Subject: benchtop cryogenic vacuum probe station

Hello,

We equip laboratories that work on thin films and ferroelectrics. They need a benchtop cryogenic vacuum probe station that lands four needles on a film or chip while it is cooled or heated. We expect to sell 60 a year. To keep our price in reach of a university group, each station should cost no more than 9,000 euros to make.

The sample must reach any temperature from -140 to 400 °C, with ramps of 5 K/min, at 1e-3 mbar or better. Most samples are 25.4 mm wafers, and any contact on the wafer should be in reach without opening the chamber. Loose pieces go up to 35 mm across and 4 mm thick. Needle positions must be readable to 0.02 mm, and no needle may lunge at the sample when pumping starts. Users measure picoamps, and they want the sample's support either earthed or biased to 30 V. They watch through a microscope whose front lens stands 50 mm above the sample.

The station gets a bench place 550 mm square and 240 mm high, cables not counted. Two people carry it, so 30 kg is the limit. The vacuum pump stands on the same bench and shakes it at 25 Hz.

It must connect to what the laboratories already have: a KF16 pump hose, a liquid nitrogen line ending in 12.7 mm tube, an exhaust of the same size, triaxial cables with three-lug connectors, a computer with RS-485, and 220 V 50 Hz mains. Live parts may be reachable only with a tool.

Please send us a design with its reasoning.

Kind regards,
Product management

# The design

**Four arms in a 550 mm place**

Each needle needs three motions, so there are twelve slides. The first question is where they go. Inside the vacuum, four stages 124 mm long round a 54 mm table need a chamber over 300 mm wide. Its lid would carry 0.1 × π/4 × 302² = 7 kN, and every guide would need vacuum grease. I put the slides outside and lead each arm in through a bellows. The lid's seal is then about 123 mm across and carries 1.2 kN.

The price is length. From the chamber's centre to the end of a radial micrometer is 332 mm, or 664 mm across two arms. Laid parallel to the bench edges, that misses the 550 mm place. Laid on the diagonals it fits, and the sides stay free for pump, gauge, nitrogen and electrics. So the deck gets four lobes, one under each stage.

Chamber and stages bolt straight to the deck, which keeps the path from needle to sample short. It is 12 mm 6061 plate of about 0.15 m², nearly 5 kg. In steel it would be 14 kg, and the station would go from 27 to about 36 kg, over the limit. The holes that place chamber and stages are cut in one holding.

Motors or hand drive? 9,000 euros over twelve axes is 750 euros an axis before anything else is bought. The user moves the needles only between measurements, so I take micrometer heads and crossed-roller guides, both bought.

**What the vacuum does to an arm**

The bellows is 27.5 mm outside and 20 mm inside. On its mean diameter the air pushes with 0.101 × π/4 × 23.75² = 45 N toward the chamber. I let that force press the radial spindle onto a fixed anvil, and a spring pushes the same way. Starting the pump then only closes a contact that is already closed. The other way round, the spring would have to beat 45 N or the needle would lunge.

Radial travel is 13.5 mm, which takes a tip from 0.4 to 13.9 mm from the centre. Along its own line each needle reaches a 25.4 mm wafer from near the middle to the edge, and the wafer lifts out past the tips. Sideways and vertical travel are ±5 mm. With both at their ends the arm stands 7.07 mm off the axis of its 20 mm port. A 5 mm arm leaves 10 - 7.07 - 2.5 = 0.4 mm; a 6 mm arm would touch. The chamber's bolt holes alone allow 0.3 mm of play, so it must be centred on the stages' dowel holes before it is bolted down. The arm is hard-drawn 304 tube.

The anvils stand in slots whose ends are the travel stops. The carriages are milled 6061. They need no hard ways of their own, because the bought rails carry the rollers.

**A hot table on a thin tube**

I lay the stage out for -160 to 450 °C, 1e-4 mbar and a bias of 40 V, somewhat beyond the brief. The sample lies on a nickel-plated copper table, 54 mm across. Under it come a 0.5 mm alumina plate, a copper heater block, and a copper block in which the nitrogen boils between fins. The alumina passes heat but no current, so the table can be biased. Four M3 screws on disc springs clamp the stack.

Everything stands on one stainless tube, so it grows evenly about its middle. The tube's wall is 0.47 mm, a section of 35 mm², with 26 mm free. At -160 °C it lets in about 35 × 0.015 × 180 / 26 = 3.6 W.

The copper weighs about 0.35 kg, so 5 K/min takes 0.35 × 385 × 5/60 = 11 W. Losses come on top when hot. At 400 °C the tube draws off about 35 × 0.018 × 380 / 26 = 9 W, and 0.0083 m² of metal at an emissivity of 0.3 radiates 0.0083 × 0.3 × 11,200 = 28 W. Two 50 W cartridges at 24 V leave a good margin over these 48 W. In vacuum a gap does not conduct, so a sprung bar draws the cartridges into their grooves on graphite foil. A separate sensor in the heater block trips a cut-out.

The nitrogen lines run in vacuum jackets below the deck, which keeps frost off the electronics. The cold head's permanent joints are vacuum brazed, and its flange, box and tubes are turned, milled or bent to suit bored seats.

**Chamber, window and lid**

The chamber is an octagon milled from 304, with a turned cavity of 116 mm. A casting would need a pattern and still the same cuts on every seal face, which does not pay at 60 a year. The KF16 stubs are turned and welded in from the vacuum side.

The lens stands 50 mm over the sample, which limits the height. The screw heads round the window end 43 mm above the table. The window is quartz, 4 mm thick on a 59.5 mm seal circle: 1.19 × 0.101 × 29.75² / 4² = 6.7 MPa. At 3 mm it would be 12 MPa, more than I accept in glass under lasting load. The lid has two dowels and no clamps; the air holds it.

**The base**

Two folded steel skirts, a milled front panel and a steel floor plate close the base. The service panel is folded into a tray that carries supply, board and sockets, and draws out backward once the gauge is unplugged and four screws are out. Laser cutting and folding need no tooling, which serves the cost aim.

Four bought air dampers of 30 N/mm carry 27 kg: √(120,000/27)/2π = 11 Hz, well under the pump's 25 Hz. Each stands in a sleeve of 1 mm steel tube, welded to the floor plate and ending 0.5 mm under the deck. The skirt hangs 5 mm over the bench, so a push of about 150 N on one stage grounds that corner.

Also bought are the gauge, vent valve, receptacle, triaxial feedthroughs, needles, seals, 24 V supply and mains inlet.

**Building it**

The cooler and both lines are brazed and leak tested, then joined in a second, cooler braze. The chamber with its welded stubs is bolted to the deck, and the cold head hung under it. Shield, heater block, isolator and table go in from above; then the leads pass through their anchor and are plugged in. Each arm is built on the bench, slid in over the deck, lowered onto two dowels and two studs, and held by screws from above and from its outer end. Skirts, couplings and front panel follow, then gauge and valve, floor and dampers. After the wired drawer only the gauge's plug and the lid remain.

**Against the brief**

- Cost: not costed. Quotes for 60 a year must be added up and held against the 9,000 euros before release. Hand micrometers, bought guides, folded sheet and the absence of casting or moulding tools serve it.
- -140 to 400 °C, 5 K/min, 1e-3 mbar: to be tested.
- Needles on the sample while it is cooled or heated: missed, because the table moves under them (see below).
- Any contact on the wafer: missed. Four lanes 10 mm wide cover about 78% of it. For a contact between lanes the sample must be turned. Ports and bellows allow no more sideways travel. Full reach takes 12.7/√2 = 9 mm to each side, so wider ports and bellows, longer slides and sideways heads, and radial heads rated for more than the present 68 N. Is that worth it to you, or may the sample be turned?
- Pieces of 35 × 4 mm: met. There are 41 mm between the clips' nuts, and tips lift 9.5 mm above the table. The needles must first be set deeper in their holders.
- Reading to 0.02 mm: met, 0.01 mm a division on all twelve heads.
- No lunge: met by the direction of the forces, as even at the inner stop 10.5 N of spring beats 6 N of bellows before pumping; to be confirmed on the first unit.
- Picoamps: to be tested. The guard ends short of the contact pin in the needle holder. The table has about 360 pF to its block, so small currents are measured at the needles.
- Support earthed or at 30 V: provided through a triaxial jack; insulation to be tested.
- Lens at 50 mm: met, about 7 mm over the screw heads.
- Bench place: met, 485 × 483 mm of the 550 mm square, and 210.5 mm of the 240 mm high with the arms fully raised.
- 30 kg: met at 27 kg; the first unit will be weighed.
- Pump vibration: to be tested.
- KF16, 12.7 mm nitrogen line and exhaust, three-lug triaxial, RS-485 and 220 V: met. The triaxial cables go straight onto the feedthroughs, with the adapters taken off.
- Live parts: to be tested with a test finger. Panels and floor are screwed on, and the air slots are 3 mm wide. A damper can be unscrewed from below, which leaves a 58 mm hole in the floor, but the sleeve round it keeps this hole from leading to any live part.

Three weak points remain. At the outer stop a radial head carries 45 N of vacuum, 14 N of spring and 9 N of bellows. That is 68 N, where heads of this size are usually good for about 39 N, and the vacuum alone exceeds that. The radial heads must give way to ones rated for at least 68 N, which the model doesn't have yet. The needles are not cooled or heated with the sample, and the table rises about 0.25 mm on its way to 400 °C. Needles must therefore be lifted for a ramp and landed again, and they still drift while a hot run settles. That falls short of a brief that wants them on the sample while it is cooled or heated. The needles must become sprung ones that follow the table up and down at a light force. How far they then scrape over the film, and how much the pump shakes them, has to be tested. Last, the lock plates are thin spring leaves at an estimated 950 MPa, and full-hard 301 yields at about 965 MPa. They must get a harder temper, or thinner shims that bend them less, and either needs an endurance test.

The model that follows doesn't have the stronger radial heads, the sprung needles or the changed lock plates yet. All three must be in it before the station is released. The wider sideways reach waits for your answer.

design.py (build123d, millimetres) builds the pieces and their assembly, and ends with product, the parts list, where each made piece names the folder of its shop programs. Its other words: bodies: what moves as one, the first standing still; joins: how the copies of a body hold; joints: a tree, each at 0 in the pose drawn; holds_by: the pair that keeps a setting, or hand, or load; loose: taken away before the rest moves; stops: copies that meet at the end of a range; followers: pushed along until they touch; springs: their two ends; order: each copy with the way it comes from, and how far; show: about six seconds of the product at work; bends: pressed aside as the other moves; yearly: how many are made in a year; spec: the ratings, loads, sizes and flows of such a product; tools: tool points with their payload; harnesses: wires and cables with their ends, holds and runs, cut to length; fills: oil, gas, sand, potting or vacuum in a vessel, not drawn. Part 1 of 5:

FILE: design.py
"""Cryogenic vacuum probe station: four hand-driven probe arms round a nitrogen-cooled, heated table."""
import math

from build123d import *


# ---------------------------------------------------------------- sizes
# Heights (_Z) count from the deck's top. Base and cold head lie square to the front panel (x to the
# right, y to the back); an arm and its stage have x pointing away from the chamber.

# Screws and seals
PITCH = {2: 0.4, 2.5: 0.45, 3: 0.5, 4: 0.7, 5: 0.8, 6: 1, 8: 1.25}
CLEAR = {2: 2.4, 2.5: 2.9, 3: 3.4, 4: 4.5, 6: 6.6}
CAP_HEAD = {2: 3.8, 2.5: 4.5, 3: 5.5, 4: 7, 6: 10}
CAP_KEY = {2: 1.5, 2.5: 2, 3: 2.5, 4: 3, 6: 5}
LOW_KEY = {2.5: 1.5, 3: 2, 4: 2.5, 6: 4}
SET_KEY = {2: 0.9, 2.5: 1.3, 3: 1.5, 4: 2}
SHORT_SET_L, NEEDLE_SET_L, BLOCK_SET_L, BASE_SET_L = 3, 4, 8, 10
BUTTON_HEAD = {2.5: (4.7, 1.4), 3: (5.7, 1.65), 4: (7.6, 2.2)}
COUNTERBORE = {2: 4.2, 2.5: 4.8, 3: 5.8, 4: 7.5}
COUNTERSINK = 2.24  # head over thread diameter, ISO 10642
CLINCH_HOLE, STUD_D, SPACER_D, SCREW_VENT = 5.4, 4, 4.2, 0.8
DOWEL_D, DOWEL_TIGHT, DOWEL_SLIP = 3, 2.98, 3.03  # the pin and its reamed holes
LEAD_IN = 0.4  # chamfer of a spigot that enters a close bore
BRAZE_GAP = 0.06  # on diameter, between a turned end and its bored seat
THIN_CORD, THICK_CORD = 1.5, 2.62
GLAND = {THIN_CORD: (2.1, 1.15), THICK_CORD: (3.6, 2.05)}  # width and depth of a face seal's groove

# Base
GROUND_GAP = 5  # with the dampers loaded; it takes 150 N on a stage to put that corner on the bench
SKIRT_H, SHEET, BEND_R, COVE_R = 87, 2, 2, 6
DECK_LIP = 6
DECK_T, DECK_BORE, DECK_SCREW_SUNK = 12, 104, 4
DECK_HEIGHT = GROUND_GAP + SKIRT_H + DECK_LIP
SKIRT_Z = -DECK_LIP - SKIRT_H
SKIRT_MID_Z = SKIRT_Z + SKIRT_H / 2
LOBE_TIP, LOBE_ROOT, LOBE_W, TIP_W = 282.5, 216.5, 95, 50
SIDE = (LOBE_ROOT + LOBE_W / 2) / math.sqrt(2)  # centre to a recessed side
BACK = (LOBE_TIP + TIP_W / 2) / math.sqrt(2)  # centre to the straight back
REBATE, REBATE_R = SHEET + 0.8, 4.3  # room for the skirt's bends and powder
FLOOR_T = 4
FLOOR_Z = SKIRT_Z + FLOOR_T
POST_D, POST_L = 12, -DECK_T - FLOOR_Z
LOBE_POST, SIDE_POST = (255, 37), (176.5, 84.5)
FRONT_OPENING, BACK_OPENING = 190, 270
FRONT_W, FRONT_T, FRONT_R, FRONT_BEVEL = 237, 6, 8, 3
FRONT_SCREWS = [(x, z) for x in (-107, 107) for z in (-32, 32)]
# The service panel is folded into a tray that carries all the electrics, and draws out backward along the floor.
PANEL_W, PANEL_H, PANEL_T, PANEL_R, PANEL_BEND_R = 302, 74, 3, 3, 4
PANEL_Z = -DECK_LIP - 0.5 - PANEL_H / 2
PANEL_SCREWS = [(x, z) for x in (-143, 143) for z in (-24, 24)]
TRAY_W, TRAY_L, TRAY_Z = BACK_OPENING - 4, 204, FLOOR_Z + PANEL_T
INLET_AT, EARTH_AT, GLAND_AT = (70, 10), (30, -22), (-17, 12)  # on the panel, seen from behind
DATA_AT, DEWAR_AT, CHUCK_AT = (118, 21), (118, 0), (118, -21)
INLET_CUTOUT, SOCKET_HOLE, AIR_SLOT_W, AIR_SLOT_PITCH = (27.5, 47.5, 1), 12.5, 3, 8
AIR_IN, AIR_OUT = ((-60, -16), 15, 24), ((-76, 17), 11, 22)  # rows of slots: middle, count, length
LUG_W, LUG_LEG, LUG_HOLE, LUG_Y = 22, 22, 14, 103
MOUNT_R, MOUNT_D, MOUNT_H, MOUNT_HOLE, MOUNT_CAP_T, MOUNT_THREAD, MOUNT_STUD_L = 235, 50, 36, 58, 4, 6, 12  # sealed air dampers
LEG_D, LEG_L = 30, DECK_HEIGHT - DECK_T - MOUNT_H
MOUNT_SLEEVE_D, MOUNT_SLEEVE_L = 60, POST_L - 0.5  # the posts, not the sleeves, set the floor's distance from the deck
GROMMET_R, GROMMET_HOLE, GROMMET_WEB = 129, 12, 3
CLIP_REACH, CLIP_BAND, CLIP_STUD_L, SOCKET_BEHIND = 10, 1.2, 10, 10
CABLE_CLIP_D, LEAD_CLIP_AT, LOOP_CLIP_AT, MAINS_CLIP_AT, SIGNAL_CLIP_AT = 5, (-157, 88), (-119, 140), (-62, 166), (-118, 140)
EARTH_STUD_L, EARTH_RING_T, EARTH_WASHER_T, EARTH_NUT_T, BOND_AT, TRAY_STUD_AT = 16, 0.8, 0.5, 3.2, (60, 198), (-82, 142)
GAUGE_CABLE_D, STAGE_CABLE_D = 4.4, 5
SUPPLY_AT, SUPPLY_L, SUPPLY_W, SUPPLY_H = (51, 135), 159, 97, 30
SUPPLY_STEP, SUPPLY_PITCH = 17, 9.5
SUPPLY_SCREW_IN = 2  # as far as a screw may enter its case
SUPPLY_HOLES = [(x, y) for x in (-58.5, 58.5) for y in (-38.5, 38.5)]
BOARD_AT, BOARD_W, BOARD_L, BOARD_T, BOARD_LIFT = (-85, 60), 90, 80, 1.6, 7
BOARD_HOLES = [(x, y) for x in (-40, 40) for y in (-35, 35)]
BOARD_R, BOARD_HOLE = 3, 3.2
BOARD_SOCKETS = {"power": ("J1", 24, 32, 90), "stage": ("J2", -20.5, 32, 180), "gauge": ("J3", 40, 23, -90), "dewar": ("J4", 40, 10, -90),
                 "data": ("J5", 40, -1, -90), "chuck": ("J7", -37, 26.5, 180)}  # reference, middle of the pins, angle

# Chamber
ARM_FACE, SERVICE_FACE, CHAMBER_H, LID_T, LID_EDGE, PORT_Z = 76.5, 69, 52, 8, 0.5, 33.5
CAVITY_D, CHAMBER_FLOOR, WELL_D = 116, 10, 72
CHAMBER_BOLT_R, LID_DOWEL_R, LID_DOWEL_L, LID_DOWEL_IN = 66, 70.5, 8, 6
LID_DOWEL_HOLE = (3.6, 3)  # wide and shallow, so that the lid comes off at any tilt
LID_SEAL, HEAD_SEAL, WINDOW_SEAL, PORT_SEAL, SOCKET_SEAL = 120.32, 75.87, 58, 22, 12  # O-ring bores
VIEW_D, RING_D, RING_T, RING_SCREW_R, RING_SCREW_START = 55, 85, 2.5, 37.5, 45
WINDOW_D, WINDOW_T, CUSHION_T, WINDOW_FLOAT = 65, 4, 0.5, 0.15
WINDOW_POCKET, WINDOW_SEAT, WINDOW_EDGE = WINDOW_D + 0.4, WINDOW_T + CUSHION_T + WINDOW_FLOAT, 0.3
KF_D, KF_RECESS_D, KF_TUBE, KF_BORE = 30, 17.2, 20, 16  # ISO 2861, KF16
KF_RIM, KF_RECESS, KF_WEB, KF_SLOPE = 3, 2.5, 3.9, math.tan(math.radians(15))
KF_SEAL = (18, 5)  # O-ring of a KF16 centring ring
PUMP_FACE, GAUGE_FACE, VENT_FACE = 87.5, 90.5, 83.5
STUB_SEAT, STUB_PLAY, RECEPTACLE_BORE = 61, 0.1, 10
PUMP_ANGLE, GAUGE_ANGLE, RECEPTACLE_ANGLE, VENT_ANGLE = 45, 135, 225, 315
KF_ANGLES = (PUMP_ANGLE, GAUGE_ANGLE, VENT_ANGLE)
RECEPTACLE_Z, RECEPTACLE_D, RECEPTACLE_T, RECEPTACLE_SCREW_R = 29, 26, 3, 10.5
RECEPTACLE_IN, RECEPTACLE_PIN_D, RECEPTACLE_PIN_L = 9, 0.9, 5
PLUG_D, PLUG_START, PLUG_END, BOOT_END = 12, 5, 18, 32
GAUGE_W, GAUGE_NECK, GAUGE_CELL, GAUGE_END = 35, 12, 40, 76.5
GAUGE_TOP, GAUGE_BELLY, GAUGE_CHIN, GAUGE_STEP = 17.5, -11.5, -1.5, (54, 63)
GAUGE_SOCKET_AT, GAUGE_PLUG_D, GAUGE_PLUG_L, GAUGE_BOOT_L = (9, 8), 13, 15, 8
CLAMP_BOLT_X, CLAMP_HINGE_X, CLAMP_RIVET_Y, CLAMP_LUG, CLAMP_W, CLAMP_KEYHOLE, GAUGE_CLAMP_ROLL = 28, -25, 5, 9, 16, 4, 12
VALVE_STEM, VALVE_END, VALVE_BORE, VALVE_BALL, HANDLE_FOOT, HANDLE_TOP = 40, 63, 4, 9, 24, 36
STEM_SQUARE, STEM_GRIP = 2.8, 8

# Cold head and thermal stage
HEAD_D, HEAD_T, HEAD_BOLT_R, HEAD_LEDGE_Z, HEAD_HUB_Z = 102, 11.5, 46, -10, -22
NECK_D, NECK_BORE, NECK_Z, NECK_PASSAGE = 45, 39, -36, 22
BOX_W, BOX_FRONT, BOX_BACK, BOX_TOP_Z, BOX_H, BOX_WALL, BOX_ROOF, BOX_R, BOX_PASSAGE = 56, -54, 82, -33, 39, 10, 5, 16.5, 26
BOX_DOWEL_AT, BOX_DOWEL_L, BOX_DOWEL_IN = (-23, 19), 20, 5  # turns the box so that both lines meet their holes in the skirt
COVER_T, COVER_LAND, COVER_SEAL, COVER_SCREW_IN, COVER_SCREW_PITCH = 5, 1.2, 95, 3, 44
LINE_Y, LINE_Z = (-7.5, 52.5), -51  # nitrogen inlet and exhaust
JACKET_D, JACKET_BORE, JACKET_SEAT, JACKET_LAP, RELIEF_THREAD = 25, 22, 24.5, 9, (10, 1)
BAYONET_D, BAYONET_BORE, BAYONET_SOCKET, BAYONET_LAP, CAP_D = 14, 13, 13.8, 3, 16
JACKET_START = BOX_W / 2 - JACKET_LAP
JACKET_HEAD_L, BAYONET_SEAT = 20, 17  # inward from the skirt's outside
COUPLING_THREAD, COUPLING_NOSE, COUPLING_SEAL_AT, COUPLING_L, NUT_THREAD = 20, 18, -13, 31, 26
COUPLING_PITCH, COUPLING_GRIP, NUT_PITCH, NUT_GRIP, THREAD_RELIEF, COLLAR_H, COLLAR_FLATS = 1, 9, 1.5, 8, 2, 8, 27
JACKET_HEAD_D, JACKET_SOCKET_L, COUPLING_HOLE = 30, 5, 24
NOSE_L, NOSE_GROOVE_W, COUPLING_COLLAR_D, COUPLING_NECK_D, LINE_CONE_D = 15.5, 2, 30, 22, 19.8
NUT_D, NUT_START, NUT_END = 43, 22.5, 36.5
NOSE_SEAL, LINE_SEAL = 15.5, 12.7  # O-ring bores
TUBE_D, TUBE_BORE, TUBE_SOCKET, TUBE_R, TUBE_END, CAP_START = 4, 3, 4.1, 8, 17, 12
COOLER_D, COOLER_T, COOLER_Z, COOLER_COVER_T, COOLER_PILOT_D, COOLER_PILOT_H = 50, 7, -2, 4.5, 28, 1
# The stage stands on one thin tube, so it grows evenly about its middle; the tube lets in 4 W at -160 C.
SUPPORT_D, SUPPORT_BORE, SUPPORT_Z, SUPPORT_LAP, SUPPORT_VENT = 24, 23, -34, 1.5, 5
SUPPORT_L = COOLER_Z - COOLER_COVER_T + SUPPORT_LAP - SUPPORT_Z
COOLER_PORT, COOLER_PORT_D = -LINE_Y[0], 3.2
TUBE_DROP, TUBE_ACROSS = LINE_Z - COOLER_Z, LINE_Y[1] - COOLER_PORT
# A cold bayonet shrinks by 0.3: a slanted hairpin in the supply, and the long leg of the return, take that up at 110 MPa.
HAIRPIN_L, HAIRPIN_SLANT = 32, math.radians(30)
HAIRPIN_X, HAIRPIN_Z = -2 * TUBE_R * math.cos(HAIRPIN_SLANT), TUBE_DROP + 2 * TUBE_R * math.sin(HAIRPIN_SLANT)
SUPPLY_RUN = [(0, 0, HAIRPIN_Z), (0, -HAIRPIN_L, HAIRPIN_Z), (HAIRPIN_X, -HAIRPIN_L, TUBE_DROP), (HAIRPIN_X, 0, TUBE_DROP), (TUBE_END, 0, TUBE_DROP)]
RETURN_RUN = [(0, 0, TUBE_DROP), (0, TUBE_ACROSS, TUBE_DROP), (TUBE_END, TUBE_ACROSS, TUBE_DROP)]
BOILER_D, BOILER_H, FINS, FIN_PITCH, FIN_L, FIN_T = 25, 4.5, 4, 5, 9, 2
TABLE_D, TABLE_T, HEATER_BLOCK_T, ISOLATOR_D, ISOLATOR_T = 54, 7, 8.5, 55, 0.5
HEATER_BLOCK_Z = COOLER_Z + COOLER_T
TABLE_Z = HEATER_BLOCK_Z + HEATER_BLOCK_T + ISOLATOR_T
SAMPLE_Z = TABLE_Z + TABLE_T
# Four screws clamp table, isolator, heater block and cooling block onto the steel cover, with 280 N each: 9 MPa on the copper at most.
# Their disc springs are squeezed by 0.36, so 0.01 of creep costs 3% of the force.
TABLE_SCREW_R, TABLE_SCREW_L, SEAT_D, SUNK = 21.5, 25, 9, 4.6
DISCS, DISC_D, DISC_BORE, DISC_T, DISC_H = 3, 8, 3.2, 0.5, 0.58  # in series; each is 0.7 high when free
BUSH_D, BUSH_T, BUSH_NECK, BUSH_NECK_L, BUSH_BORE, BUSH_HOLE = 8.6, 1, 4.5, 2, 3.2, 4.7
SAMPLE_D, SAMPLE_T = 25.4, 0.5
# A clip is clamped between two nuts on its post, at the height for any sample to 40 x 5, and swings in to 2.5 from the middle.
# Set 2 over the sample it presses with 0.9 N, and springs back from a further lift of 1.9.
CLIP_POST_R, CLIP_POST_L, CLIP_POST_SUNK, CLIP_THREAD, CLIP_NUT_D, CLIP_NUT_T = 23.5, 16, 3, 2.5, 6, 2
SAMPLE_CLIP_W, SAMPLE_CLIP_TIP_W, SAMPLE_CLIP_T, SAMPLE_CLIP_DROP, SAMPLE_CLIP_SWING = 5.5, 1.5, 0.3, 2, 28
SAMPLE_CLIP_LINE, SAMPLE_CLIP_BENDS = [(-23, -1.4), (-21, -SAMPLE_CLIP_DROP - 0.05), (-4, 0), (3, 0)], [1.5] * 2
HEATER_D, HEATER_L, HEATER_Y, HEATER_Z, HEATER_END = 4, 50, 6.5, 4, -25
# Three sprung screws of 108 N draw a bar up under both heaters: 0.9 MPa on their graphite liners, and a sheath runs 100 K over the block at full power.
LINER_D, HEATER_CLAMP_L, HEATER_CLAMP_W, HEATER_CLAMP_T, HEATER_CLAMP_R, HEATER_CLAMP_GAP = HEATER_D + 0.4, 46, 20, 3.4, 1, 0.4
HEATER_CLAMP_Z, CHANNEL_H, CHANNEL_W = HEATER_Z - HEATER_CLAMP_GAP / 2, HEATER_Z + HEATER_CLAMP_GAP / 2, HEATER_CLAMP_W + 1
HEATER_SCREW_PITCH, HEATER_SCREW_L, HEATER_SEAT_D, HEATER_SUNK = 15, 6, 6.5, 2.9
HEATER_DISC_D, HEATER_DISC_T, HEATER_DISC_H = 6, 0.3, 0.35  # in series; each is 0.45 high when free
# The control Pt100 lies in the table, under the sample, in an alumina sleeve; the cut-out's lies in the block, beside a heater.
SENSOR_D, SENSOR_IN, SENSOR_Y, SENSOR_SUNK, SENSOR_GROOVE = 1.5, 19, 11.5, 0.9, 1.6
TABLE_BORE_Z, SENSOR_BORE, SENSOR_BORE_L, SENSOR_VENT, SENSOR_SLEEVE_D, SENSOR_SLEEVE_L = 3, 2.6, 20, 1, 2.5, 22
CHUCK_PIN_D, CHUCK_PIN_BORE, CHUCK_PIN_IN, CHUCK_PIN_ANGLE = 1, 1.1, 6, 198
BEAD_D, BEAD_BORE, BEAD_OVER, HEATER_PIN_D, HEATER_PIN_IN, HEATER_PIN_PITCH = 4, 1.3, 3, 0.6, 5, 1.8
# 24 or more of pin or sheath stand between the hot copper and each PTFE lead, which stays under 200 C with the table at 450 C.
HEATER_TAIL, SENSOR_TAIL, CHUCK_TAIL = (11, 19, 4), (11, 18, 5), (11, 15, 3)  # reach, rise, bend radius
# All five tails rise through one ceramic plate, which keeps them apart and takes the pull of their leads.
ANCHOR_EDGE, ANCHOR_R, ANCHOR_T, ANCHOR_SCREW_AT = [(-32, 16), (-38, 22), (-42, 22)], 1.5, 3, (-38.5, 18)
ANCHOR_HOLES = {BEAD_D: 4.5, SENSOR_D: 2.5, CHUCK_PIN_D: 2}
ANCHOR_SPACER_D, ANCHOR_SPACER_BORE, ANCHOR_SPACER_L, ANCHOR_SCREW_L = 5, 2.7, 13, 20
ANCHOR_Z = CHAMBER_FLOOR + ANCHOR_SPACER_L
TABLE_PLUG_W, TABLE_PLUG_L, TABLE_PLUG_NOSE = 12, 9, 2.5
SHIELD_D, SHIELD_T, SHIELD_H, SHIELD_R, SHIELD_BORE, SHIELD_SCREW_R = 66, 0.5, 32, 2, COOLER_D + 1, 28
NOTCH_W, NOTCH_Z = 30, HEATER_BLOCK_Z - HEAD_LEDGE_Z

# Stage; x counts from the axis of the Y micrometer
STAGE_R, STAGE_W, STAGE_EDGE, TRAVEL, GAP = 253.5, 49, 0.8, 5, 0.5
STROKE, X_STROKE = (-TRAVEL, TRAVEL), (-2.5, 11)  # X takes a tip from the table's middle to beyond the wafer's edge
FLANK = STAGE_W / 2
CHEEK = FLANK - 0.05  # of the Y carriage: preloading the Z rails draws the lock plate this much nearer
BASE_IN, BASE_OUT, BASE_T, RIB_IN = -96.5, 27.5, 10, -17
BASE_SCREW, BASE_DOWEL, BASE_GRIP = (-90.5, 18), (-57.5, 20.5), (17, 2.5)
DECK_PINHOLE, DECK_PINHOLE_D = (BASE_DOWEL[0], 27), 2
BASE_DOWEL_L, BASE_DOWEL_IN = 10, 6.5
# The set screws in the base's end wedge under the heads of two studs: a stage is undone from above, lifted off them and drawn out.
BASE_STUD, BASE_STUD_D, BASE_STUD_NECK, BASE_STUD_H, BASE_LIFT = (14, BASE_GRIP[0]), 8, 6, 4.5, 4.7
BASE_STUD_THREAD, BASE_STUD_L, BASE_STUD_RELIEF, TOMMY_HOLE = 4, 8, 1.5, 2
BASE_SOCKET = (BASE_STUD_D + 0.5, BASE_STUD_H + 0.5)
X_IN, X_OUT = -28.5, 27
Y_OUT, TOP_Z, CREASE_X, EAVE_Z = 26.5, 61, -2, 52.5
LEG_Z, SPARE_HOLE = 11, (-27, 40.5)
Z_FRONT, Z_BOTTOM = -51.5, 15.5
RAIL_L, RAIL_H, RAIL_W, RAIL_HOLE, RAIL_HOLES = 43, 6, 6, 3.5, (-15, 0, 15)  # size 2 crossed-roller guide
ROLLER_D, ROLLER_PITCH, ROLLERS, X_CAGE_OUT = 2, 4, 6, 1
X_RAIL_X, X_SEAT_Z, X_TRACK = 5, BASE_T + GAP, 15  # track: middle of the slide to the rollers
Y_SEAT_Z, Y_TRACK = 36.5, 17
Z_SEAT_X, Z_RAIL_Z, Z_TRACK = -35, 38, 15.5
X_PRELOAD, Y_PRELOAD, Z_PRELOAD = (-17, -8.5, 4.5, 13), (-15, 0, 15), (-9, 0, 9)
RAIL_SCREW_SUNK, RAIL_SCREW_GRIP = 2, 6  # in the inner rail, and over the outer one
OUTER_SCREW_HOLE, OUTER_SCREW_SEAT = 3.6, 6.2  # ISO 273 coarse: the screws move with the outer rail while it is preloaded
X_MIC_Z, Y_MIC_Z, Z_MIC_X = 19, 49, -36.5
STEM_D, STEM_L, MIC_PITCH, MIC_L, MIC_TIP, MIC_NUT_D, MIC_NUT_T = 9.5, 9.5, 0.5, 44, 18, 13.5, 2.5
SLEEVE_D, SLEEVE_L, THIMBLE_D, THIMBLE_EDGE, SPINDLE_D, SPINDLE_THREAD = 9, 26, 12, 11.5, 5, 6
SPINDLE_THREAD_START, THIMBLE_FLOOR = 8, SLEEVE_L + THIMBLE_EDGE
NUT_LEVER_D, NUT_LEVER_L = 2.4, 22
SPINDLE_TIP_R, THIMBLE_HOLE, THIMBLE_HOLE_AT = 4, 1.6, 40
ANVIL_D, ANVIL_T, ANVIL_H, ANVIL_REACH, ANVIL_SHANK, ANVIL_SHANK_L, ANVIL_PRESS = 8, 6, 10, 7, 5, 7, 0.02
WHEEL_RELIEF = 0.9  # where a ground shank meets its shoulder
SPRING_D, SPRING_WIRE, SPRING_COILS, SPRING_FREE, SPRING_L = 6, 0.8, 17, 40, 25  # 17 to 35 N; under vacuum Z needs 10 at the top
X_SPRING_WIRE, X_SPRING_COILS, X_SPRING_FREE, X_SPRING_L = 0.6, 30, 75, 35  # 10.5 to 14 N, with the vacuum; the bellows pushes back with 6 at most
# While a slide is closed, a 2.5 pin in the floor of the anvil's slot holds the spring back; it is drawn out through the slide's other half.
KEEPER_HOLE, KEEPER_IN, KEEPER_AT, Z_KEEPER_AT = 2.6, 5, -27.5, -25
KEEPER_WAY, X_KEEPER_WAY, Y_KEEPER_WAY = 4, (6, 0), (0, -6)  # Z's pin leaves by the spigot's thread
SPRING_BORE, STEM_CLEAR = SPRING_D + 0.5, STEM_D + 0.5
BRACKET_T, BRACKET_W, BRACKET_BAR, BRACKET_NOSE_R, BRACKET_SCREW = 5, 35, (8, 19), 6.5, (12.5, 13)
# A lock plate is a spring leaf on two shims: it runs clear of the slide, and the lock screw bends it down with about 35 N.
LOCK_T, LOCK_SLOT, LOCK_PLAY, LOCK_THREAD_L, LOCK_RELIEF = 0.3, 3.2, 0.25, 3.5, 1.3
SHIM_D, SHIM_BORE, SHIM_T = 4, 2.1, 0.2
X_LOCK, X_LOCK_SCREWS = (3, 13.5), [(-14, -10), (16.5, -10)]  # screws count from the lock screw
Z_LOCK, Z_LOCK_SCREWS = (-31.5, 38), [(7.5, -16), (7.5, 14)]
Z_LOCK_RIM = 0.8  # beside the slot: this edge passes the X carriage as the Y slide moves
X_LOCK_CORNERS, Z_LOCK_CORNERS = [(-17, -12.5), (19.5, 4.5)], [(-LOCK_SLOT / 2 - Z_LOCK_RIM, -19), (10.5, 17)]
LOCK_THREAD, LOCK_HUB_D, LOCK_HUB_L, LOCK_HEAD_D, LOCK_HEAD_T = 3, 6, 5.5, 11, 3
TAG_SCREW = (-46, 3.8)

# Probe arm; radii count from the chamber's centre
BLOCK_W, BLOCK_R, BLOCK_EDGE = 30, 149, 0.6
BLOCK_L = STAGE_R + Z_FRONT - BLOCK_R
SPIGOT_D, SPIGOT_NECK, SPIGOT_L, SPIGOT_SCREW_X, SPIGOT_PILOT, SPIGOT_SEAT = 14, 12, 9, 4.5, 1, 3.5
TRIAX_X, TRIAX_W, TRIAX_T, TRIAX_SUNK, TRIAX_SCREW = 20, 23, 2, 1.5, 8.5
TRIAX_D, TRIAX_H, TRIAX_LUG = 9.6, 26, 22  # three-lug triaxial bayonet
TRIAX_BORE, TRIAX_FLOOR, TRIAX_GUARD_D, TRIAX_PIN_D = 9, 18, 5.6, 2
LOOP_ROOM = 35  # holds a loop of the signal lead, so that jack or holder can be drawn off
ADAPTER_D, ADAPTER_START, ADAPTER_L = 17.5, 16.5, 44
PORT_FLANGE_W, PORT_SCREW, BLOCK_SCREW, FLANGE_T, COLLAR_L = 37, 16, 12.5, 4, 1.5
BELLOWS_D, COLLAR_D = 27.5, 28
WELD_LIP_T, WELD_LIP_W = 0.3, 1
BELLOWS_BORE, BELLOWS_PLY, BELLOWS_FOLDS = 20, 0.08, 70
BELLOWS_R = ARM_FACE + FLANGE_T + COLLAR_L
BELLOWS_L = BLOCK_R - FLANGE_T - COLLAR_L - BELLOWS_R
BELLOWS_FREE = BELLOWS_L + 3  # at 1.1 N/mm it pushes with 6 N at the inner stop, and pulls with 9 at the outer one
ROOT_THREAD, ROOT_PITCH, ROOT_RELIEF, ROOT_IN, ROOT_NOSE = 16, 1, 1.6, 6, 40
ROOT_COLLAR_D, ROOT_COLLAR_T, ROOT_NOSE_D, ROOT_VENT_R = 19, 2.5, 8.5, 5.5
ARM_D, ARM_BORE, ARM_R = 5, 3, 36  # hard-drawn tube
ARM_SOCKET, LEAD_BORE, ROOT_VENT = ARM_D + 0.1, 2.3, 2
ARM_L = BLOCK_R + ROOT_IN - ARM_R
HOLDER_D, HOLDER_R, HOLDER_L, NEEDLE_SCREW_X = 9.5, 17, 24, 2.5  # drawn back, the holders clear the table and its screws
# The insulator is a flanged cup, bonded over the arm's end and into the holder, so that no screw bears on the ceramic.
INSULATOR_D, INSULATOR_L, INSULATOR_FLANGE_T, SOCKET_D, SOCKET_L = 7, 7, 4, 7.1, 7.5
ARM_SOCKET_L = HOLDER_R + HOLDER_L + INSULATOR_FLANGE_T - ARM_R
TRIAX_TAIL, CONTACT_D, CONTACT_BORE, CONTACT_L = 2, 2, 2.1, 5  # the signal lead runs from the jack's tail to a pin in the holder
NEEDLE_D, NEEDLE_IN, NEEDLE_KNEE, NEEDLE_DROP, NEEDLE_ANGLE, NEEDLE_POINT = 0.5, 4.5, 9.5, 8, 60, 2
NEEDLE_BEND_R, NEEDLE_TIP_D, NEEDLE_BORE = 2, 0.01, 0.6
# The tip goes from 0.4 to 13.9 from the middle; for a 40 sample the needle is set up to 7 deeper into its holder, and reaches 20.9.
# The tip goes from 0.5 under the table's top to 9.5 over it, so it lands on a foil and clears a 5 thick sample.
# Needle and arm give 0.9 a newton: the overtravel after touchdown presses the tip on with 0.11 N.
TOUCHDOWN, OVERTRAVEL = PORT_Z - NEEDLE_DROP - SAMPLE_Z - SAMPLE_T, 0.1

X, Y, Z = Vector(1, 0, 0), Vector(0, 1, 0), Vector(0, 0, 1)
UPRIGHT = (Align.CENTER, Align.CENTER, Align.MIN)
SIDES = (-1, 1)


# ---------------------------------------------------------------- places
def at(point, normal=Z, along=None):
    """A place at point whose z is normal, and whose x is along."""
    return Plane(origin=point, z_dir=normal, x_dir=along).location


def within(frames, places):
    """Each of the places in each of the frames."""
    listed = lambda v: v if isinstance(v, list) else [v]
    return [frame * place for frame in listed(frames) for place in listed(places)]


def raised(places, height):
    return within(places, Pos(0, 0, height))


def flipped(places, height=0):
    return within(places, at((0, 0, height), -Z, X))


def circle_of(radius, count, start=0):
    return [Rot(0, 0, start + 360 * k / count) * Pos(radius, 0, 0) for k in range(count)]


def square_of(half):
    return [Pos(sx * half, sy * half) for sx in SIDES for sy in SIDES]


def pair_of(x, y, z=0):
    return [Pos(x, side * y, z) for side in SIDES]


def spots(points):
    return [Pos(*point) for point in points]


def swung(point, angle):
    return tuple(Vector(*point).rotate(Axis.Z, angle))[:2]


def port(angle, radius, height=PORT_Z):
    """A place on a port's axis: z points outward, y up."""
    return Rot(0, 0, angle) * at((radius, 0, height), X, Y)


def disc_stack(height):
    return [at((0, 0, (k + k % 2) * height), Z * (-1) ** k, X) for k in range(DISCS)]


DECK = Pos(0, 0, DECK_HEIGHT)
BASE = DECK * Rot(0, 0, 45)
ARMS = within(DECK, circle_of(0, 4))
STAGES = within(ARMS, Pos(STAGE_R, 0, 0))

# In the base
LOBES = circle_of(0, 4, -45)
LOBE_STAGES = within(LOBES, Pos(STAGE_R, 0, 0))
POSTS = within(LOBES, pair_of(*LOBE_POST)) + within(circle_of(0, 2), pair_of(*SIDE_POST))
MOUNTS = within(LOBES, Pos(MOUNT_R, 0, 0))
LUGS = within(circle_of(0, 2), pair_of(SIDE - SHEET, LUG_Y, -DECK_T))
LUG_SCREWS = flipped(within(LUGS, Pos(-LUG_HOLE, 0)))
DECK_CLIPS = [at((*LEAD_CLIP_AT, -DECK_T), -Z, X), at((*LOOP_CLIP_AT, -DECK_T), -Z, Y)]
TRAY_CLIPS = [at((*MAINS_CLIP_AT, TRAY_Z), Z, Y), at((*SIGNAL_CLIP_AT, TRAY_Z), Z, X)]
CABLE_CLIPS = DECK_CLIPS + TRAY_CLIPS
CLIP_SCREWS, CLIP_STUDS = within(DECK_CLIPS, Pos(CLIP_REACH, 0)), within(TRAY_CLIPS, Pos(CLIP_REACH, 0))
FRONT = at((0, -SIDE, SKIRT_MID_Z), -Y, X)
PANEL = at((0, BACK + PANEL_T, PANEL_Z), Y, -X)
PANEL_NUTS = within(PANEL * Pos(0, 0, -PANEL_T), spots(PANEL_SCREWS))
INLET = Pos(*INLET_AT) * Rot(0, 0, -90)
# The incoming earth has a nut of its own; the leads to the supply and the deck lie on that, under a second one; the tray's stud earths the 24 V side
EARTH_STUD, TRAY_STUD = PANEL * at((*EARTH_AT, 0), -Z, X), Pos(*TRAY_STUD_AT, FLOOR_Z)
EARTH_SEATS = raised([EARTH_STUD, EARTH_STUD * Pos(0, 0, EARTH_RING_T + EARTH_WASHER_T + EARTH_NUT_T), TRAY_STUD], PANEL_T)
DECK_BOND = at((*BOND_AT, -DECK_T), -Z, Y)
EARTH_WASHERS = [seat * Pos(0, 0, rings * EARTH_RING_T) for seat, rings in zip([*EARTH_SEATS, DECK_BOND], (1, 2, 1, 2))]
SUPPLY = Pos(*SUPPLY_AT, TRAY_Z) * Rot(0, 0, 180)
SUPPLY_SCREWS = flipped(within(SUPPLY, spots(SUPPLY_HOLES)), -PANEL_T)
BOARD_SCREWS = within(Pos(*BOARD_AT, TRAY_Z), spots(BOARD_HOLES))
LINES = [at((0, y, LINE_Z), X, Y) for y in LINE_Y]
COUPLINGS = raised(LINES, SIDE)
RELIEF = at((-BOX_W / 2, 0, LINE_Z), -X)
COVER_SCREWS = spots([(0, BOX_FRONT + COVER_SCREW_IN), (0, BOX_BACK - COVER_SCREW_IN),
                      *((side * (BOX_W / 2 - COVER_SCREW_IN), (BOX_FRONT + BOX_BACK) / 2 + k * COVER_SCREW_PITCH) for side in SIDES for k in (-1, 0, 1))])
SHIELD_SCREWS = circle_of(SHIELD_SCREW_R, 3)
TABLE_SCREWS = circle_of(TABLE_SCREW_R, 4, 45)
CLIP_POSTS = circle_of(CLIP_POST_R, 2, 90)
SAMPLE_CLIPS = within(CLIP_POSTS, Pos(0, 0, SAMPLE_Z + SAMPLE_T + SAMPLE_CLIP_DROP) * Rot(0, 0, SAMPLE_CLIP_SWING))
HEATERS = [at((HEATER_END, side * HEATER_Y, HEATER_BLOCK_Z + HEATER_Z), -X, -Y) for side in SIDES]
HEATER_PINS = [Pos(side * HEATER_PIN_PITCH / 2, 0) for side in SIDES]
HEATER_SCREWS = [Pos(k * HEATER_SCREW_PITCH, 0) for k in (-1, 0, 1)]
SENSORS = [port(180, TABLE_D / 2, TABLE_Z + TABLE_BORE_Z), at((HEATER_END, SENSOR_Y, HEATER_BLOCK_Z + HEATER_BLOCK_T - SENSOR_SUNK), -X, -Y)]
CHUCK_PIN = port(CHUCK_PIN_ANGLE, TABLE_D / 2, TABLE_Z + TABLE_BORE_Z)
CHUCK_SCREW = CHUCK_PIN * at((0, CHUCK_PIN_D / 2, -CHUCK_PIN_IN / 2), Y)
PIN_END, SHEATH_END, CHUCK_PIN_END = (at((0, rise, reach), Y, X) for reach, rise, _ in (HEATER_TAIL, SENSOR_TAIL, CHUCK_TAIL))
ANCHOR_SCREWS = pair_of(*ANCHOR_SCREW_AT)

# On the chamber
RECEPTACLE = port(RECEPTACLE_ANGLE, SERVICE_FACE, RECEPTACLE_Z)
RECEPTACLE_SCREWS = circle_of(RECEPTACLE_SCREW_R, 4, 45)
RECEPTACLE_PINS = circle_of(3.3, 9) + circle_of(1.2, 3)
TABLE_PLUG = RECEPTACLE * Pos(0, 0, -RECEPTACLE_IN)
TABLE_PLUG_OUTLET = at((0, TABLE_PLUG_W / 2, -TABLE_PLUG_NOSE - TABLE_PLUG_L / 2), Y, X)
GAUGE = port(GAUGE_ANGLE, GAUGE_FACE + KF_WEB)
GAUGE_SOCKET = Pos(*GAUGE_SOCKET_AT, GAUGE_END)
VALVE = port(VENT_ANGLE, VENT_FACE + KF_WEB)
VALVE_AXIS = at((0, 0, VALVE_STEM), Y, Z)
KF_JOINTS = [port(GAUGE_ANGLE, GAUGE_FACE + KF_WEB / 2) * Rot(0, 0, GAUGE_CLAMP_ROLL), port(VENT_ANGLE, VENT_FACE + KF_WEB / 2)]
RING_SCREWS = circle_of(RING_SCREW_R, 6, RING_SCREW_START)
LID_DOWELS = circle_of(LID_DOWEL_R, 2)

# On a stage. A slide's x is its travel and its z points from the inner rails' seat to the outer rails' seat.
X_SLIDE, Y_SLIDE, Z_SLIDE = at((X_RAIL_X, 0, X_SEAT_Z), Z, X), at((0, 0, Y_SEAT_Z), Z, -Y), at((Z_SEAT_X, 0, Z_RAIL_Z), -X, -Z)
X_GUIDES, Y_GUIDES, Z_GUIDES = (within(slide, [Pos(0, track), Rot(0, 0, 180) * Pos(0, track)])
                                for slide, track in ((X_SLIDE, X_TRACK), (Y_SLIDE, Y_TRACK), (Z_SLIDE, Z_TRACK)))
GUIDES = X_GUIDES + Y_GUIDES + Z_GUIDES
CAGES = within(Pos(X_CAGE_OUT, 0), X_GUIDES) + Y_GUIDES + Z_GUIDES
INNER_SCREWS = [Pos(x, -RAIL_HOLE) for x in RAIL_HOLES]
OUTER_SCREWS = [Pos(x, RAIL_HOLE, RAIL_H) for x in RAIL_HOLES]
X_PUSH, Y_PUSH, Z_PUSH = (within(guides[0], [at((x, RAIL_W, RAIL_H / 2), Y) for x in row])
                          for guides, row in ((X_GUIDES, X_PRELOAD), (Y_GUIDES, Y_PRELOAD), (Z_GUIDES, Z_PRELOAD)))
# A micrometer's origin is the shoulder of its stem; its x points from the anvil's foot to the spindle.
BRACKET = at((X_OUT, 0, X_MIC_Z), X, Y)
BRACKET_SCREWS = [Pos(side * BRACKET_SCREW[0], BRACKET_SCREW[1]) for side in SIDES]
X_MIC = at((X_OUT + BRACKET_T + MIC_NUT_T, 0, X_MIC_Z), X, Z)
Y_MIC = at((0, CHEEK + MIC_NUT_T, Y_MIC_Z), Y, Z)
Z_MIC = at((Z_MIC_X, 0, TOP_Z + MIC_NUT_T), Z, X)
MICS = [X_MIC, Y_MIC, Z_MIC]
ANVIL = at((-ANVIL_REACH, 0, -MIC_TIP - ANVIL_T / 2), X, Z)
ANVIL_BACK = -MIC_TIP - ANVIL_T
X_LOCK_PLATE, Z_LOCK_PLATE = at((X_LOCK[0], -FLANK, X_LOCK[1]), -Y, X), at((Z_LOCK[0], FLANK, Z_LOCK[1]), Y, -X)
X_PLATE_SCREWS, Z_PLATE_SCREWS = within(X_LOCK_PLATE, spots(X_LOCK_SCREWS)), within(Z_LOCK_PLATE, spots(Z_LOCK_SCREWS))
LOCKS = raised([X_LOCK_PLATE, Z_LOCK_PLATE], SHIM_T + LOCK_T + LOCK_PLAY)
LOCK_STROKES = {"x": LOCK_PLAY + SHIM_T, "z": LOCK_PLAY + SHIM_T + FLANK - CHEEK}
BASE_GRIPS = [at((BASE_OUT, side * BASE_GRIP[0], BASE_GRIP[1]), X) for side in SIDES]
SPIGOT = at((Z_FRONT, 0, PORT_Z), -X)

# On an arm
BLOCK = Pos(BLOCK_R, 0, PORT_Z)
BLOCK_MOUTH = at((0, 0, 0), -X, Y)
BLOCK_SET_SCREWS = [at(X * (BLOCK_L - SPIGOT_SCREW_X) + way * SPIGOT_NECK / 2, way) for way in (Z, -Y, Y)]
TRIAX = Pos(TRIAX_X, 0, BLOCK_W / 2 - TRIAX_SUNK)
HOLDER = port(0, HOLDER_R)
INSULATOR = port(0, HOLDER_R + HOLDER_L)
NEEDLE = Pos(HOLDER_R, 0, PORT_Z)
NEEDLE_SCREWS = [at((0, side * NEEDLE_D / 2, NEEDLE_SCREW_X), side * Y) for side in SIDES]  # the upper one pinches the needle on the lower
CONTACT = Pos(0, 0, HOLDER_L - SOCKET_L - CONTACT_L)
CONTACT_SCREW = CONTACT * at((CONTACT_D / 2, 0, CONTACT_L / 2), X)


# ---------------------------------------------------------------- features
def turned(*profile, mode=Mode.ADD):
    """Revolves (radius, z) points about z."""
    with BuildSketch(Plane.XZ) as section:
        Polygon(*profile, align=None)
    revolve(section.sketch, Axis.Z, mode=mode)


def boss(d, start, end, places=Pos()):
    with Locations(*raised(places, start)):
        Cylinder(d / 2, end - start, align=UPRIGHT)


def hexagon(across_flats, start, end, mode=Mode.ADD):
    with BuildSketch(Plane.XY.offset(start)) as section:
        RegularPolygon(across_flats / 2, 6, major_radius=False)
    extrude(section.sketch, end - start, mode=mode)


def drill(places, d, depth):
    """Holes that run from each place against its z."""
    with Locations(*raised(places, -depth)):
        Cylinder(d / 2, depth, align=UPRIGHT, mode=Mode.SUBTRACT)


def bore(d, start, end):
    drill(Pos(0, 0, end), d, end - start)


def threaded_end(d, pitch, length, relief):
    """A male thread under the shoulder at z = 0, with its relief and a chamfered tip."""
    depth = 0.7 * pitch
    core = d / 2 - depth
    turned((0, -length), (core, -length), (d / 2, depth - length), (d / 2, -relief), (core, -relief), (core, 0), (0, 0))


def tap(places, d, depth, pitch=None):
    """Blind threads, drilled three pitches deeper."""
    pitch = pitch or PITCH[d]
    drill(places, d, depth)
    drill(places, d - pitch, depth + 3 * pitch)


def counterbore(places, d, seat, depth):
    drill(places, COUNTERBORE[d], seat)
    drill(places, CLEAR[d], depth)


def countersink(places, d, depth):
    rim = COUNTERSINK * d / 2
    with Locations(*flipped(places)):
        Cone(rim, 0, rim, align=UPRIGHT, mode=Mode.SUBTRACT)
    drill(places, CLEAR[d], depth)


def seal_groove(place, inside, cord, less=0):
    width, depth = GLAND[cord]
    with BuildSketch(Plane(place)) as ring:
        Circle(inside / 2 + width)
        Circle(inside / 2, mode=Mode.SUBTRACT)
    extrude(ring.sketch, less - depth, mode=Mode.SUBTRACT)


def inset(points, distance, closed=True):
    """The corners of a line that runs distance to the left of the given one."""
    corners = [Vector(*point) for point in points]
    normals = [Z.cross(b - a).normalized() for a, b in zip(corners, corners[1:] + corners[:1])]
    if not closed:
        normals = normals[:-1]
    before, after = ([normals[-1], *normals[:-1]], normals) if closed else ([normals[0], *normals], [*normals, normals[-1]])
    return [tuple(c + (m + n) * (distance / (1 + m.dot(n))))[:2] for c, m, n in zip(corners, before, after)]


def rounded(points, radii):
    """An outline with a radius at each corner."""
    with BuildSketch() as outline:
        Polygon(*points, align=None)
        for point, radius in zip(points, radii):
            if radius:
                fillet(outline.vertices().sort_by_distance(point)[0], radius)
    return outline.sketch


def folded(points, thickness, radii):
    """The section of a sheet that lies to the left of the points, with these inside radii at its bends."""
    corners = [Vector(*point) for point in points]
    left = [(b - a).cross(c - b).Z > 0 for a, b, c in zip(corners, corners[1:], corners[2:])]
    near = [0, *(r + thickness * turn for r, turn in zip(radii, left)), 0]
    far = [0, *(r + thickness * (not turn) for r, turn in zip(radii, left)), 0]
    return rounded([*points, *inset(points, thickness, closed=False)[::-1]], near + far[::-1])


def plain_tube(outside, inside, length):
    with BuildPart() as tube:
        with BuildSketch():
            Circle(outside / 2)
            Circle(inside / 2, mode=Mode.SUBTRACT)
        extrude(amount=length)
    return tube.part


def upturned(d, inside, reach, rise, radius):
    """A rod that comes out along z and is bent up, clear of the chamber's floor."""
    with BuildPart() as rod:
        with BuildLine() as path:
            FilletPolyline((0, 0, -inside), (0, 0, reach), (0, rise, reach), radius=radius)
        with BuildSketch(Plane.XY.offset(-inside)):
            Circle(d / 2)
        sweep(path=path.line)
    return rod.part


# ---------------------------------------------------------------- base
LOBE_SHOULDER = LOBE_TIP - (LOBE_W - TIP_W) / 2
LOBE = [(LOBE_ROOT, -LOBE_W / 2), (LOBE_SHOULDER, -LOBE_W / 2), (LOBE_TIP, -TIP_W / 2),
        (LOBE_TIP, TIP_W / 2), (LOBE_SHOULDER, LOBE_W / 2), (LOBE_ROOT, LOBE_W / 2)]
RIGHT_EDGE = [swung(point, -45) for point in LOBE] + [swung(point, 45) for point in LOBE[:4]]
RIGHT_BENDS = [BEND_R] * 5 + [COVE_R] * 2 + [BEND_R] * 3
RIGHT_RADII = [BEND_R] + [BEND_R + SHEET] * 4 + [COVE_R] * 2 + [BEND_R + SHEET] * 3
OUTLINE = RIGHT_EDGE + [(-x, y) for x, y in RIGHT_EDGE[::-1]]
SKIRT_LINE = [(FRONT_OPENING / 2, -SIDE), *RIGHT_EDGE, (BACK_OPENING / 2, BACK)]
LUG_LINE = [(0, -LUG_LEG), (0, 0), (-LUG_LEG, 0)]
PANEL_LINE = [(PANEL_H / 2, 0), (FLOOR_Z - PANEL_Z, 0), (FLOOR_Z - PANEL_Z, -TRAY_L)]


def inner_outline():
    return rounded(inset(OUTLINE, REBATE), [max(r, REBATE_R) for r in RIGHT_RADII + RIGHT_RADII[::-1]])

def make_deck():
    with BuildPart() as deck:
        extrude(rounded(OUTLINE, RIGHT_RADII + RIGHT_RADII[::-1]), -DECK_LIP)
        extrude(inner_outline(), -DECK_T)  # drops into the skirt
        bore(DECK_BORE, -DECK_T, 0)  # the cold head hangs through
        drill(circle_of(CHAMBER_BOLT_R, 4, 45), CLEAR[6], DECK_T)
        counterbore(POSTS, 4, DECK_SCREW_SUNK, DECK_T)
        countersink(MOUNTS, MOUNT_THREAD, DECK_T)  # under the stages
        drill(within(LOBE_STAGES, pair_of(*BASE_SCREW)), 3, DECK_T)  # M3
        drill(within(LOBE_STAGES, pair_of(*BASE_DOWEL)), DOWEL_TIGHT, BASE_DOWEL_IN)
        drill(within(LOBE_STAGES, pair_of(*BASE_STUD)), BASE_STUD_THREAD, DECK_T)  # M4
        drill(within(LOBE_STAGES, pair_of(*DECK_PINHOLE)), DECK_PINHOLE_D, 2 * DECK_PINHOLE_D)
        tap([*LUG_SCREWS, *CLIP_SCREWS, DECK_BOND], 4, 8)
        drill(Pos(-GROMMET_R, 0), GROMMET_HOLE, DECK_T)
        drill(Pos(-GROMMET_R, 0, -GROMMET_WEB), 2 * GROMMET_HOLE, DECK_T)
    return deck.part


def skirt_wall():
    """The right wall with its two corner columns, standing on z = 0."""
    with BuildPart() as wall:
        extrude(folded(SKIRT_LINE, SHEET, RIGHT_BENDS), SKIRT_H)
        drill(within(Pos(0, 0, -SKIRT_Z) * FRONT, spots(FRONT_SCREWS[2:])), CLINCH_HOLE, SHEET)
        drill(within(Pos(0, 0, -SKIRT_Z), PANEL_NUTS[:2]), CLINCH_HOLE, SHEET)
    return wall.part


def make_right_skirt():
    with BuildPart() as skirt:
        add(skirt_wall())
        drill(within(Pos(0, 0, -SKIRT_Z), COUPLINGS), COUPLING_HOLE, SHEET)
    return skirt.part


def make_left_skirt():
    with BuildPart() as skirt:
        mirror(skirt_wall(), Plane.YZ)
    return skirt.part


def make_skirt_lug():
    with BuildPart() as lug:
        extrude(Plane.XZ * folded(LUG_LINE, SHEET, [BEND_R]), LUG_W / 2, both=True)
        drill(Pos(-LUG_HOLE, 0), CLEAR[4], SHEET)
    return lug.part


def make_front_panel():
    with BuildPart() as panel:
        with BuildSketch():
            RectangleRounded(FRONT_W, SKIRT_H, FRONT_R)
        extrude(amount=FRONT_T)
        chamfer(panel.edges().group_by(Axis.Z)[-1], FRONT_BEVEL)
        countersink(raised(spots(FRONT_SCREWS), FRONT_T), 4, FRONT_T)
    return panel.part


def make_service_panel():
    on_tray = lambda places: within(PANEL.inverse(), places)
    with BuildPart() as panel:
        extrude(Plane.YZ * folded(PANEL_LINE, PANEL_T, [PANEL_BEND_R]), TRAY_W / 2, both=True)
        with BuildSketch() as face:
            RectangleRounded(PANEL_W, PANEL_H, PANEL_R)
        extrude(face.sketch, -PANEL_T)
        with BuildSketch() as openings:
            with Locations(INLET):
                RectangleRounded(*INLET_CUTOUT)  # IEC 60320 C14 inlet with switch
            for middle, count, length in (AIR_IN, AIR_OUT):
                with Locations(middle), GridLocations(AIR_SLOT_PITCH, 0, count, 1):
                    SlotOverall(length, AIR_SLOT_W, rotation=90)
        extrude(openings.sketch, -PANEL_T, mode=Mode.SUBTRACT)
        drill(spots(PANEL_SCREWS), CLEAR[4], PANEL_T)
        drill(spots([GLAND_AT, CHUCK_AT, DATA_AT, DEWAR_AT]), SOCKET_HOLE, PANEL_T)
        drill([Pos(*EARTH_AT), *on_tray([Pos(*TRAY_STUD_AT, TRAY_Z), *CLIP_STUDS])], STUD_D, PANEL_T)
        drill(on_tray(BOARD_SCREWS), SPACER_D, PANEL_T)
        countersink(on_tray(SUPPLY_SCREWS), 3, PANEL_T)
    return panel.part


def make_floor_plate():
    with BuildPart() as plate:
        extrude(inner_outline(), -FLOOR_T)
        drill(MOUNTS, MOUNT_HOLE, FLOOR_T)
        countersink(flipped(POSTS, -FLOOR_T), 4, FLOOR_T)
    return plate.part


def make_mount_sleeve():
    """With its damper unscrewed, the hole in the floor still leads to no live part."""
    return plain_tube(MOUNT_SLEEVE_D, MOUNT_HOLE, MOUNT_SLEEVE_L)


def make_leg():
    """Stays on the deck; its damper screws in and out from below."""
    with BuildPart() as leg:
        boss(LEG_D, 0, LEG_L)
        chamfer(leg.edges().filter_by(GeomType.CIRCLE), 0.5)
        tap([Pos(0, 0, LEG_L), *flipped(Pos())], MOUNT_THREAD, MOUNT_STUD_L + 3)
    return leg.part


def make_post():
    with BuildPart() as post:
        boss(POST_D, 0, POST_L)
        chamfer(post.edges().filter_by(GeomType.CIRCLE), 0.5)
        tap([Pos(0, 0, POST_L), *flipped(Pos())], 4, 10)
    return post.part


def make_control_board():
    with BuildPart() as board:
        with BuildSketch():
            RectangleRounded(BOARD_W, BOARD_L, BOARD_R)
        extrude(amount=BOARD_T)
        drill(raised(spots(BOARD_HOLES), BOARD_T), BOARD_HOLE, BOARD_T)
    return board.part


# ---------------------------------------------------------------- chamber
CAVITY = [(WELL_D / 2, 0), (WELL_D / 2, CHAMBER_FLOOR - 4), (WELL_D / 2 + 4, CHAMBER_FLOOR), (CAVITY_D / 2, CHAMBER_FLOOR), (CAVITY_D / 2, CHAMBER_H - 0.5),
          (CAVITY_D / 2 + 0.5, CHAMBER_H)]


def octagon():
    with BuildSketch() as outline:
        Rectangle(2 * ARM_FACE, 2 * ARM_FACE)
        Rectangle(2 * SERVICE_FACE, 2 * SERVICE_FACE, rotation=45, mode=Mode.INTERSECT)
    return outline.sketch


def make_chamber():
    arm_ports, kf_ports = [port(90 * k, ARM_FACE) for k in range(4)], [port(angle, SERVICE_FACE) for angle in KF_ANGLES]
    with BuildPart() as chamber:
        extrude(octagon(), CHAMBER_H)
        turned((0, 0), *CAVITY, (0, CHAMBER_H), mode=Mode.SUBTRACT)
        seal_groove(Pos(0, 0, CHAMBER_H), LID_SEAL, THICK_CORD)
        drill(raised(LID_DOWELS, CHAMBER_H), DOWEL_TIGHT, LID_DOWEL_IN)
        drill(arm_ports, BELLOWS_BORE, ARM_FACE - WELL_D / 2)
        tap(within(arm_ports, square_of(PORT_SCREW)), 2.5, 5)
        drill(kf_ports, KF_TUBE, SERVICE_FACE - STUB_SEAT)
        drill(kf_ports, KF_BORE, SERVICE_FACE - WELL_D / 2)
        drill(RECEPTACLE, RECEPTACLE_BORE, SERVICE_FACE - WELL_D / 2)
        seal_groove(RECEPTACLE, SOCKET_SEAL, THIN_CORD)
        tap(within(RECEPTACLE, RECEPTACLE_SCREWS), 2, 4)
        tap(flipped(circle_of(CHAMBER_BOLT_R, 4)), 6, 10)
        tap(flipped(circle_of(HEAD_BOLT_R, 4)), 4, 5.7)
        tap(within(DECK.inverse() * BASE, raised(ANCHOR_SCREWS, CHAMBER_FLOOR)), 2.5, 4.7)
    return chamber.part


def make_lid():
    with BuildPart() as lid:
        extrude(octagon(), LID_T)
        chamfer(lid.edges().group_by(Axis.Z)[-1], LID_EDGE)
        bore(VIEW_D, 0, LID_T)
        bore(WINDOW_POCKET, LID_T - WINDOW_SEAT, LID_T)
        seal_groove(Pos(0, 0, LID_T - WINDOW_SEAT), WINDOW_SEAL, THIN_CORD, less=WINDOW_FLOAT)  # the O-ring keeps the quartz off the metal
        tap(raised(RING_SCREWS, LID_T), 3, 4.5)
        drill(flipped(LID_DOWELS), *LID_DOWEL_HOLE)
    return lid.part


def make_window():
    with BuildPart() as window:
        boss(WINDOW_D, 0, WINDOW_T)
        chamfer(window.edges().filter_by(GeomType.CIRCLE), WINDOW_EDGE)
    return window.part


def make_window_cushion():
    return plain_tube(WINDOW_D, VIEW_D + 1, CUSHION_T)


def make_window_ring():
    with BuildPart() as ring:
        boss(RING_D, 0, RING_T)
        bore(VIEW_D, 0, RING_T)
        chamfer(ring.edges().group_by(Axis.Z)[-1], 0.5)
        drill(raised(RING_SCREWS, RING_T), CLEAR[3], RING_T)
    return ring.part


def kf_flange(length, clear=KF_BORE, play=0):
    """An ISO 2861 KF16 flange with its face on z = 0 and its tube along z."""
    flange, recess, tube, inside = KF_D / 2, KF_RECESS_D / 2, (KF_TUBE - play) / 2, clear / 2
    turned((recess, 0), (flange, 0), (flange, KF_RIM), (tube, KF_RIM + (flange - tube) * KF_SLOPE), (tube, length), (inside, length),
           (inside, KF_RECESS), (recess, KF_RECESS))


def make_pump_stub():
    with BuildPart() as stub:
        kf_flange(PUMP_FACE - STUB_SEAT, play=STUB_PLAY)
    return stub.part


def make_gauge_stub():
    with BuildPart() as stub:
        kf_flange(GAUGE_FACE - STUB_SEAT, play=STUB_PLAY)
    return stub.part


def make_vent_stub():
    with BuildPart() as stub:
        kf_flange(VENT_FACE - STUB_SEAT, play=STUB_PLAY)
    return stub.part
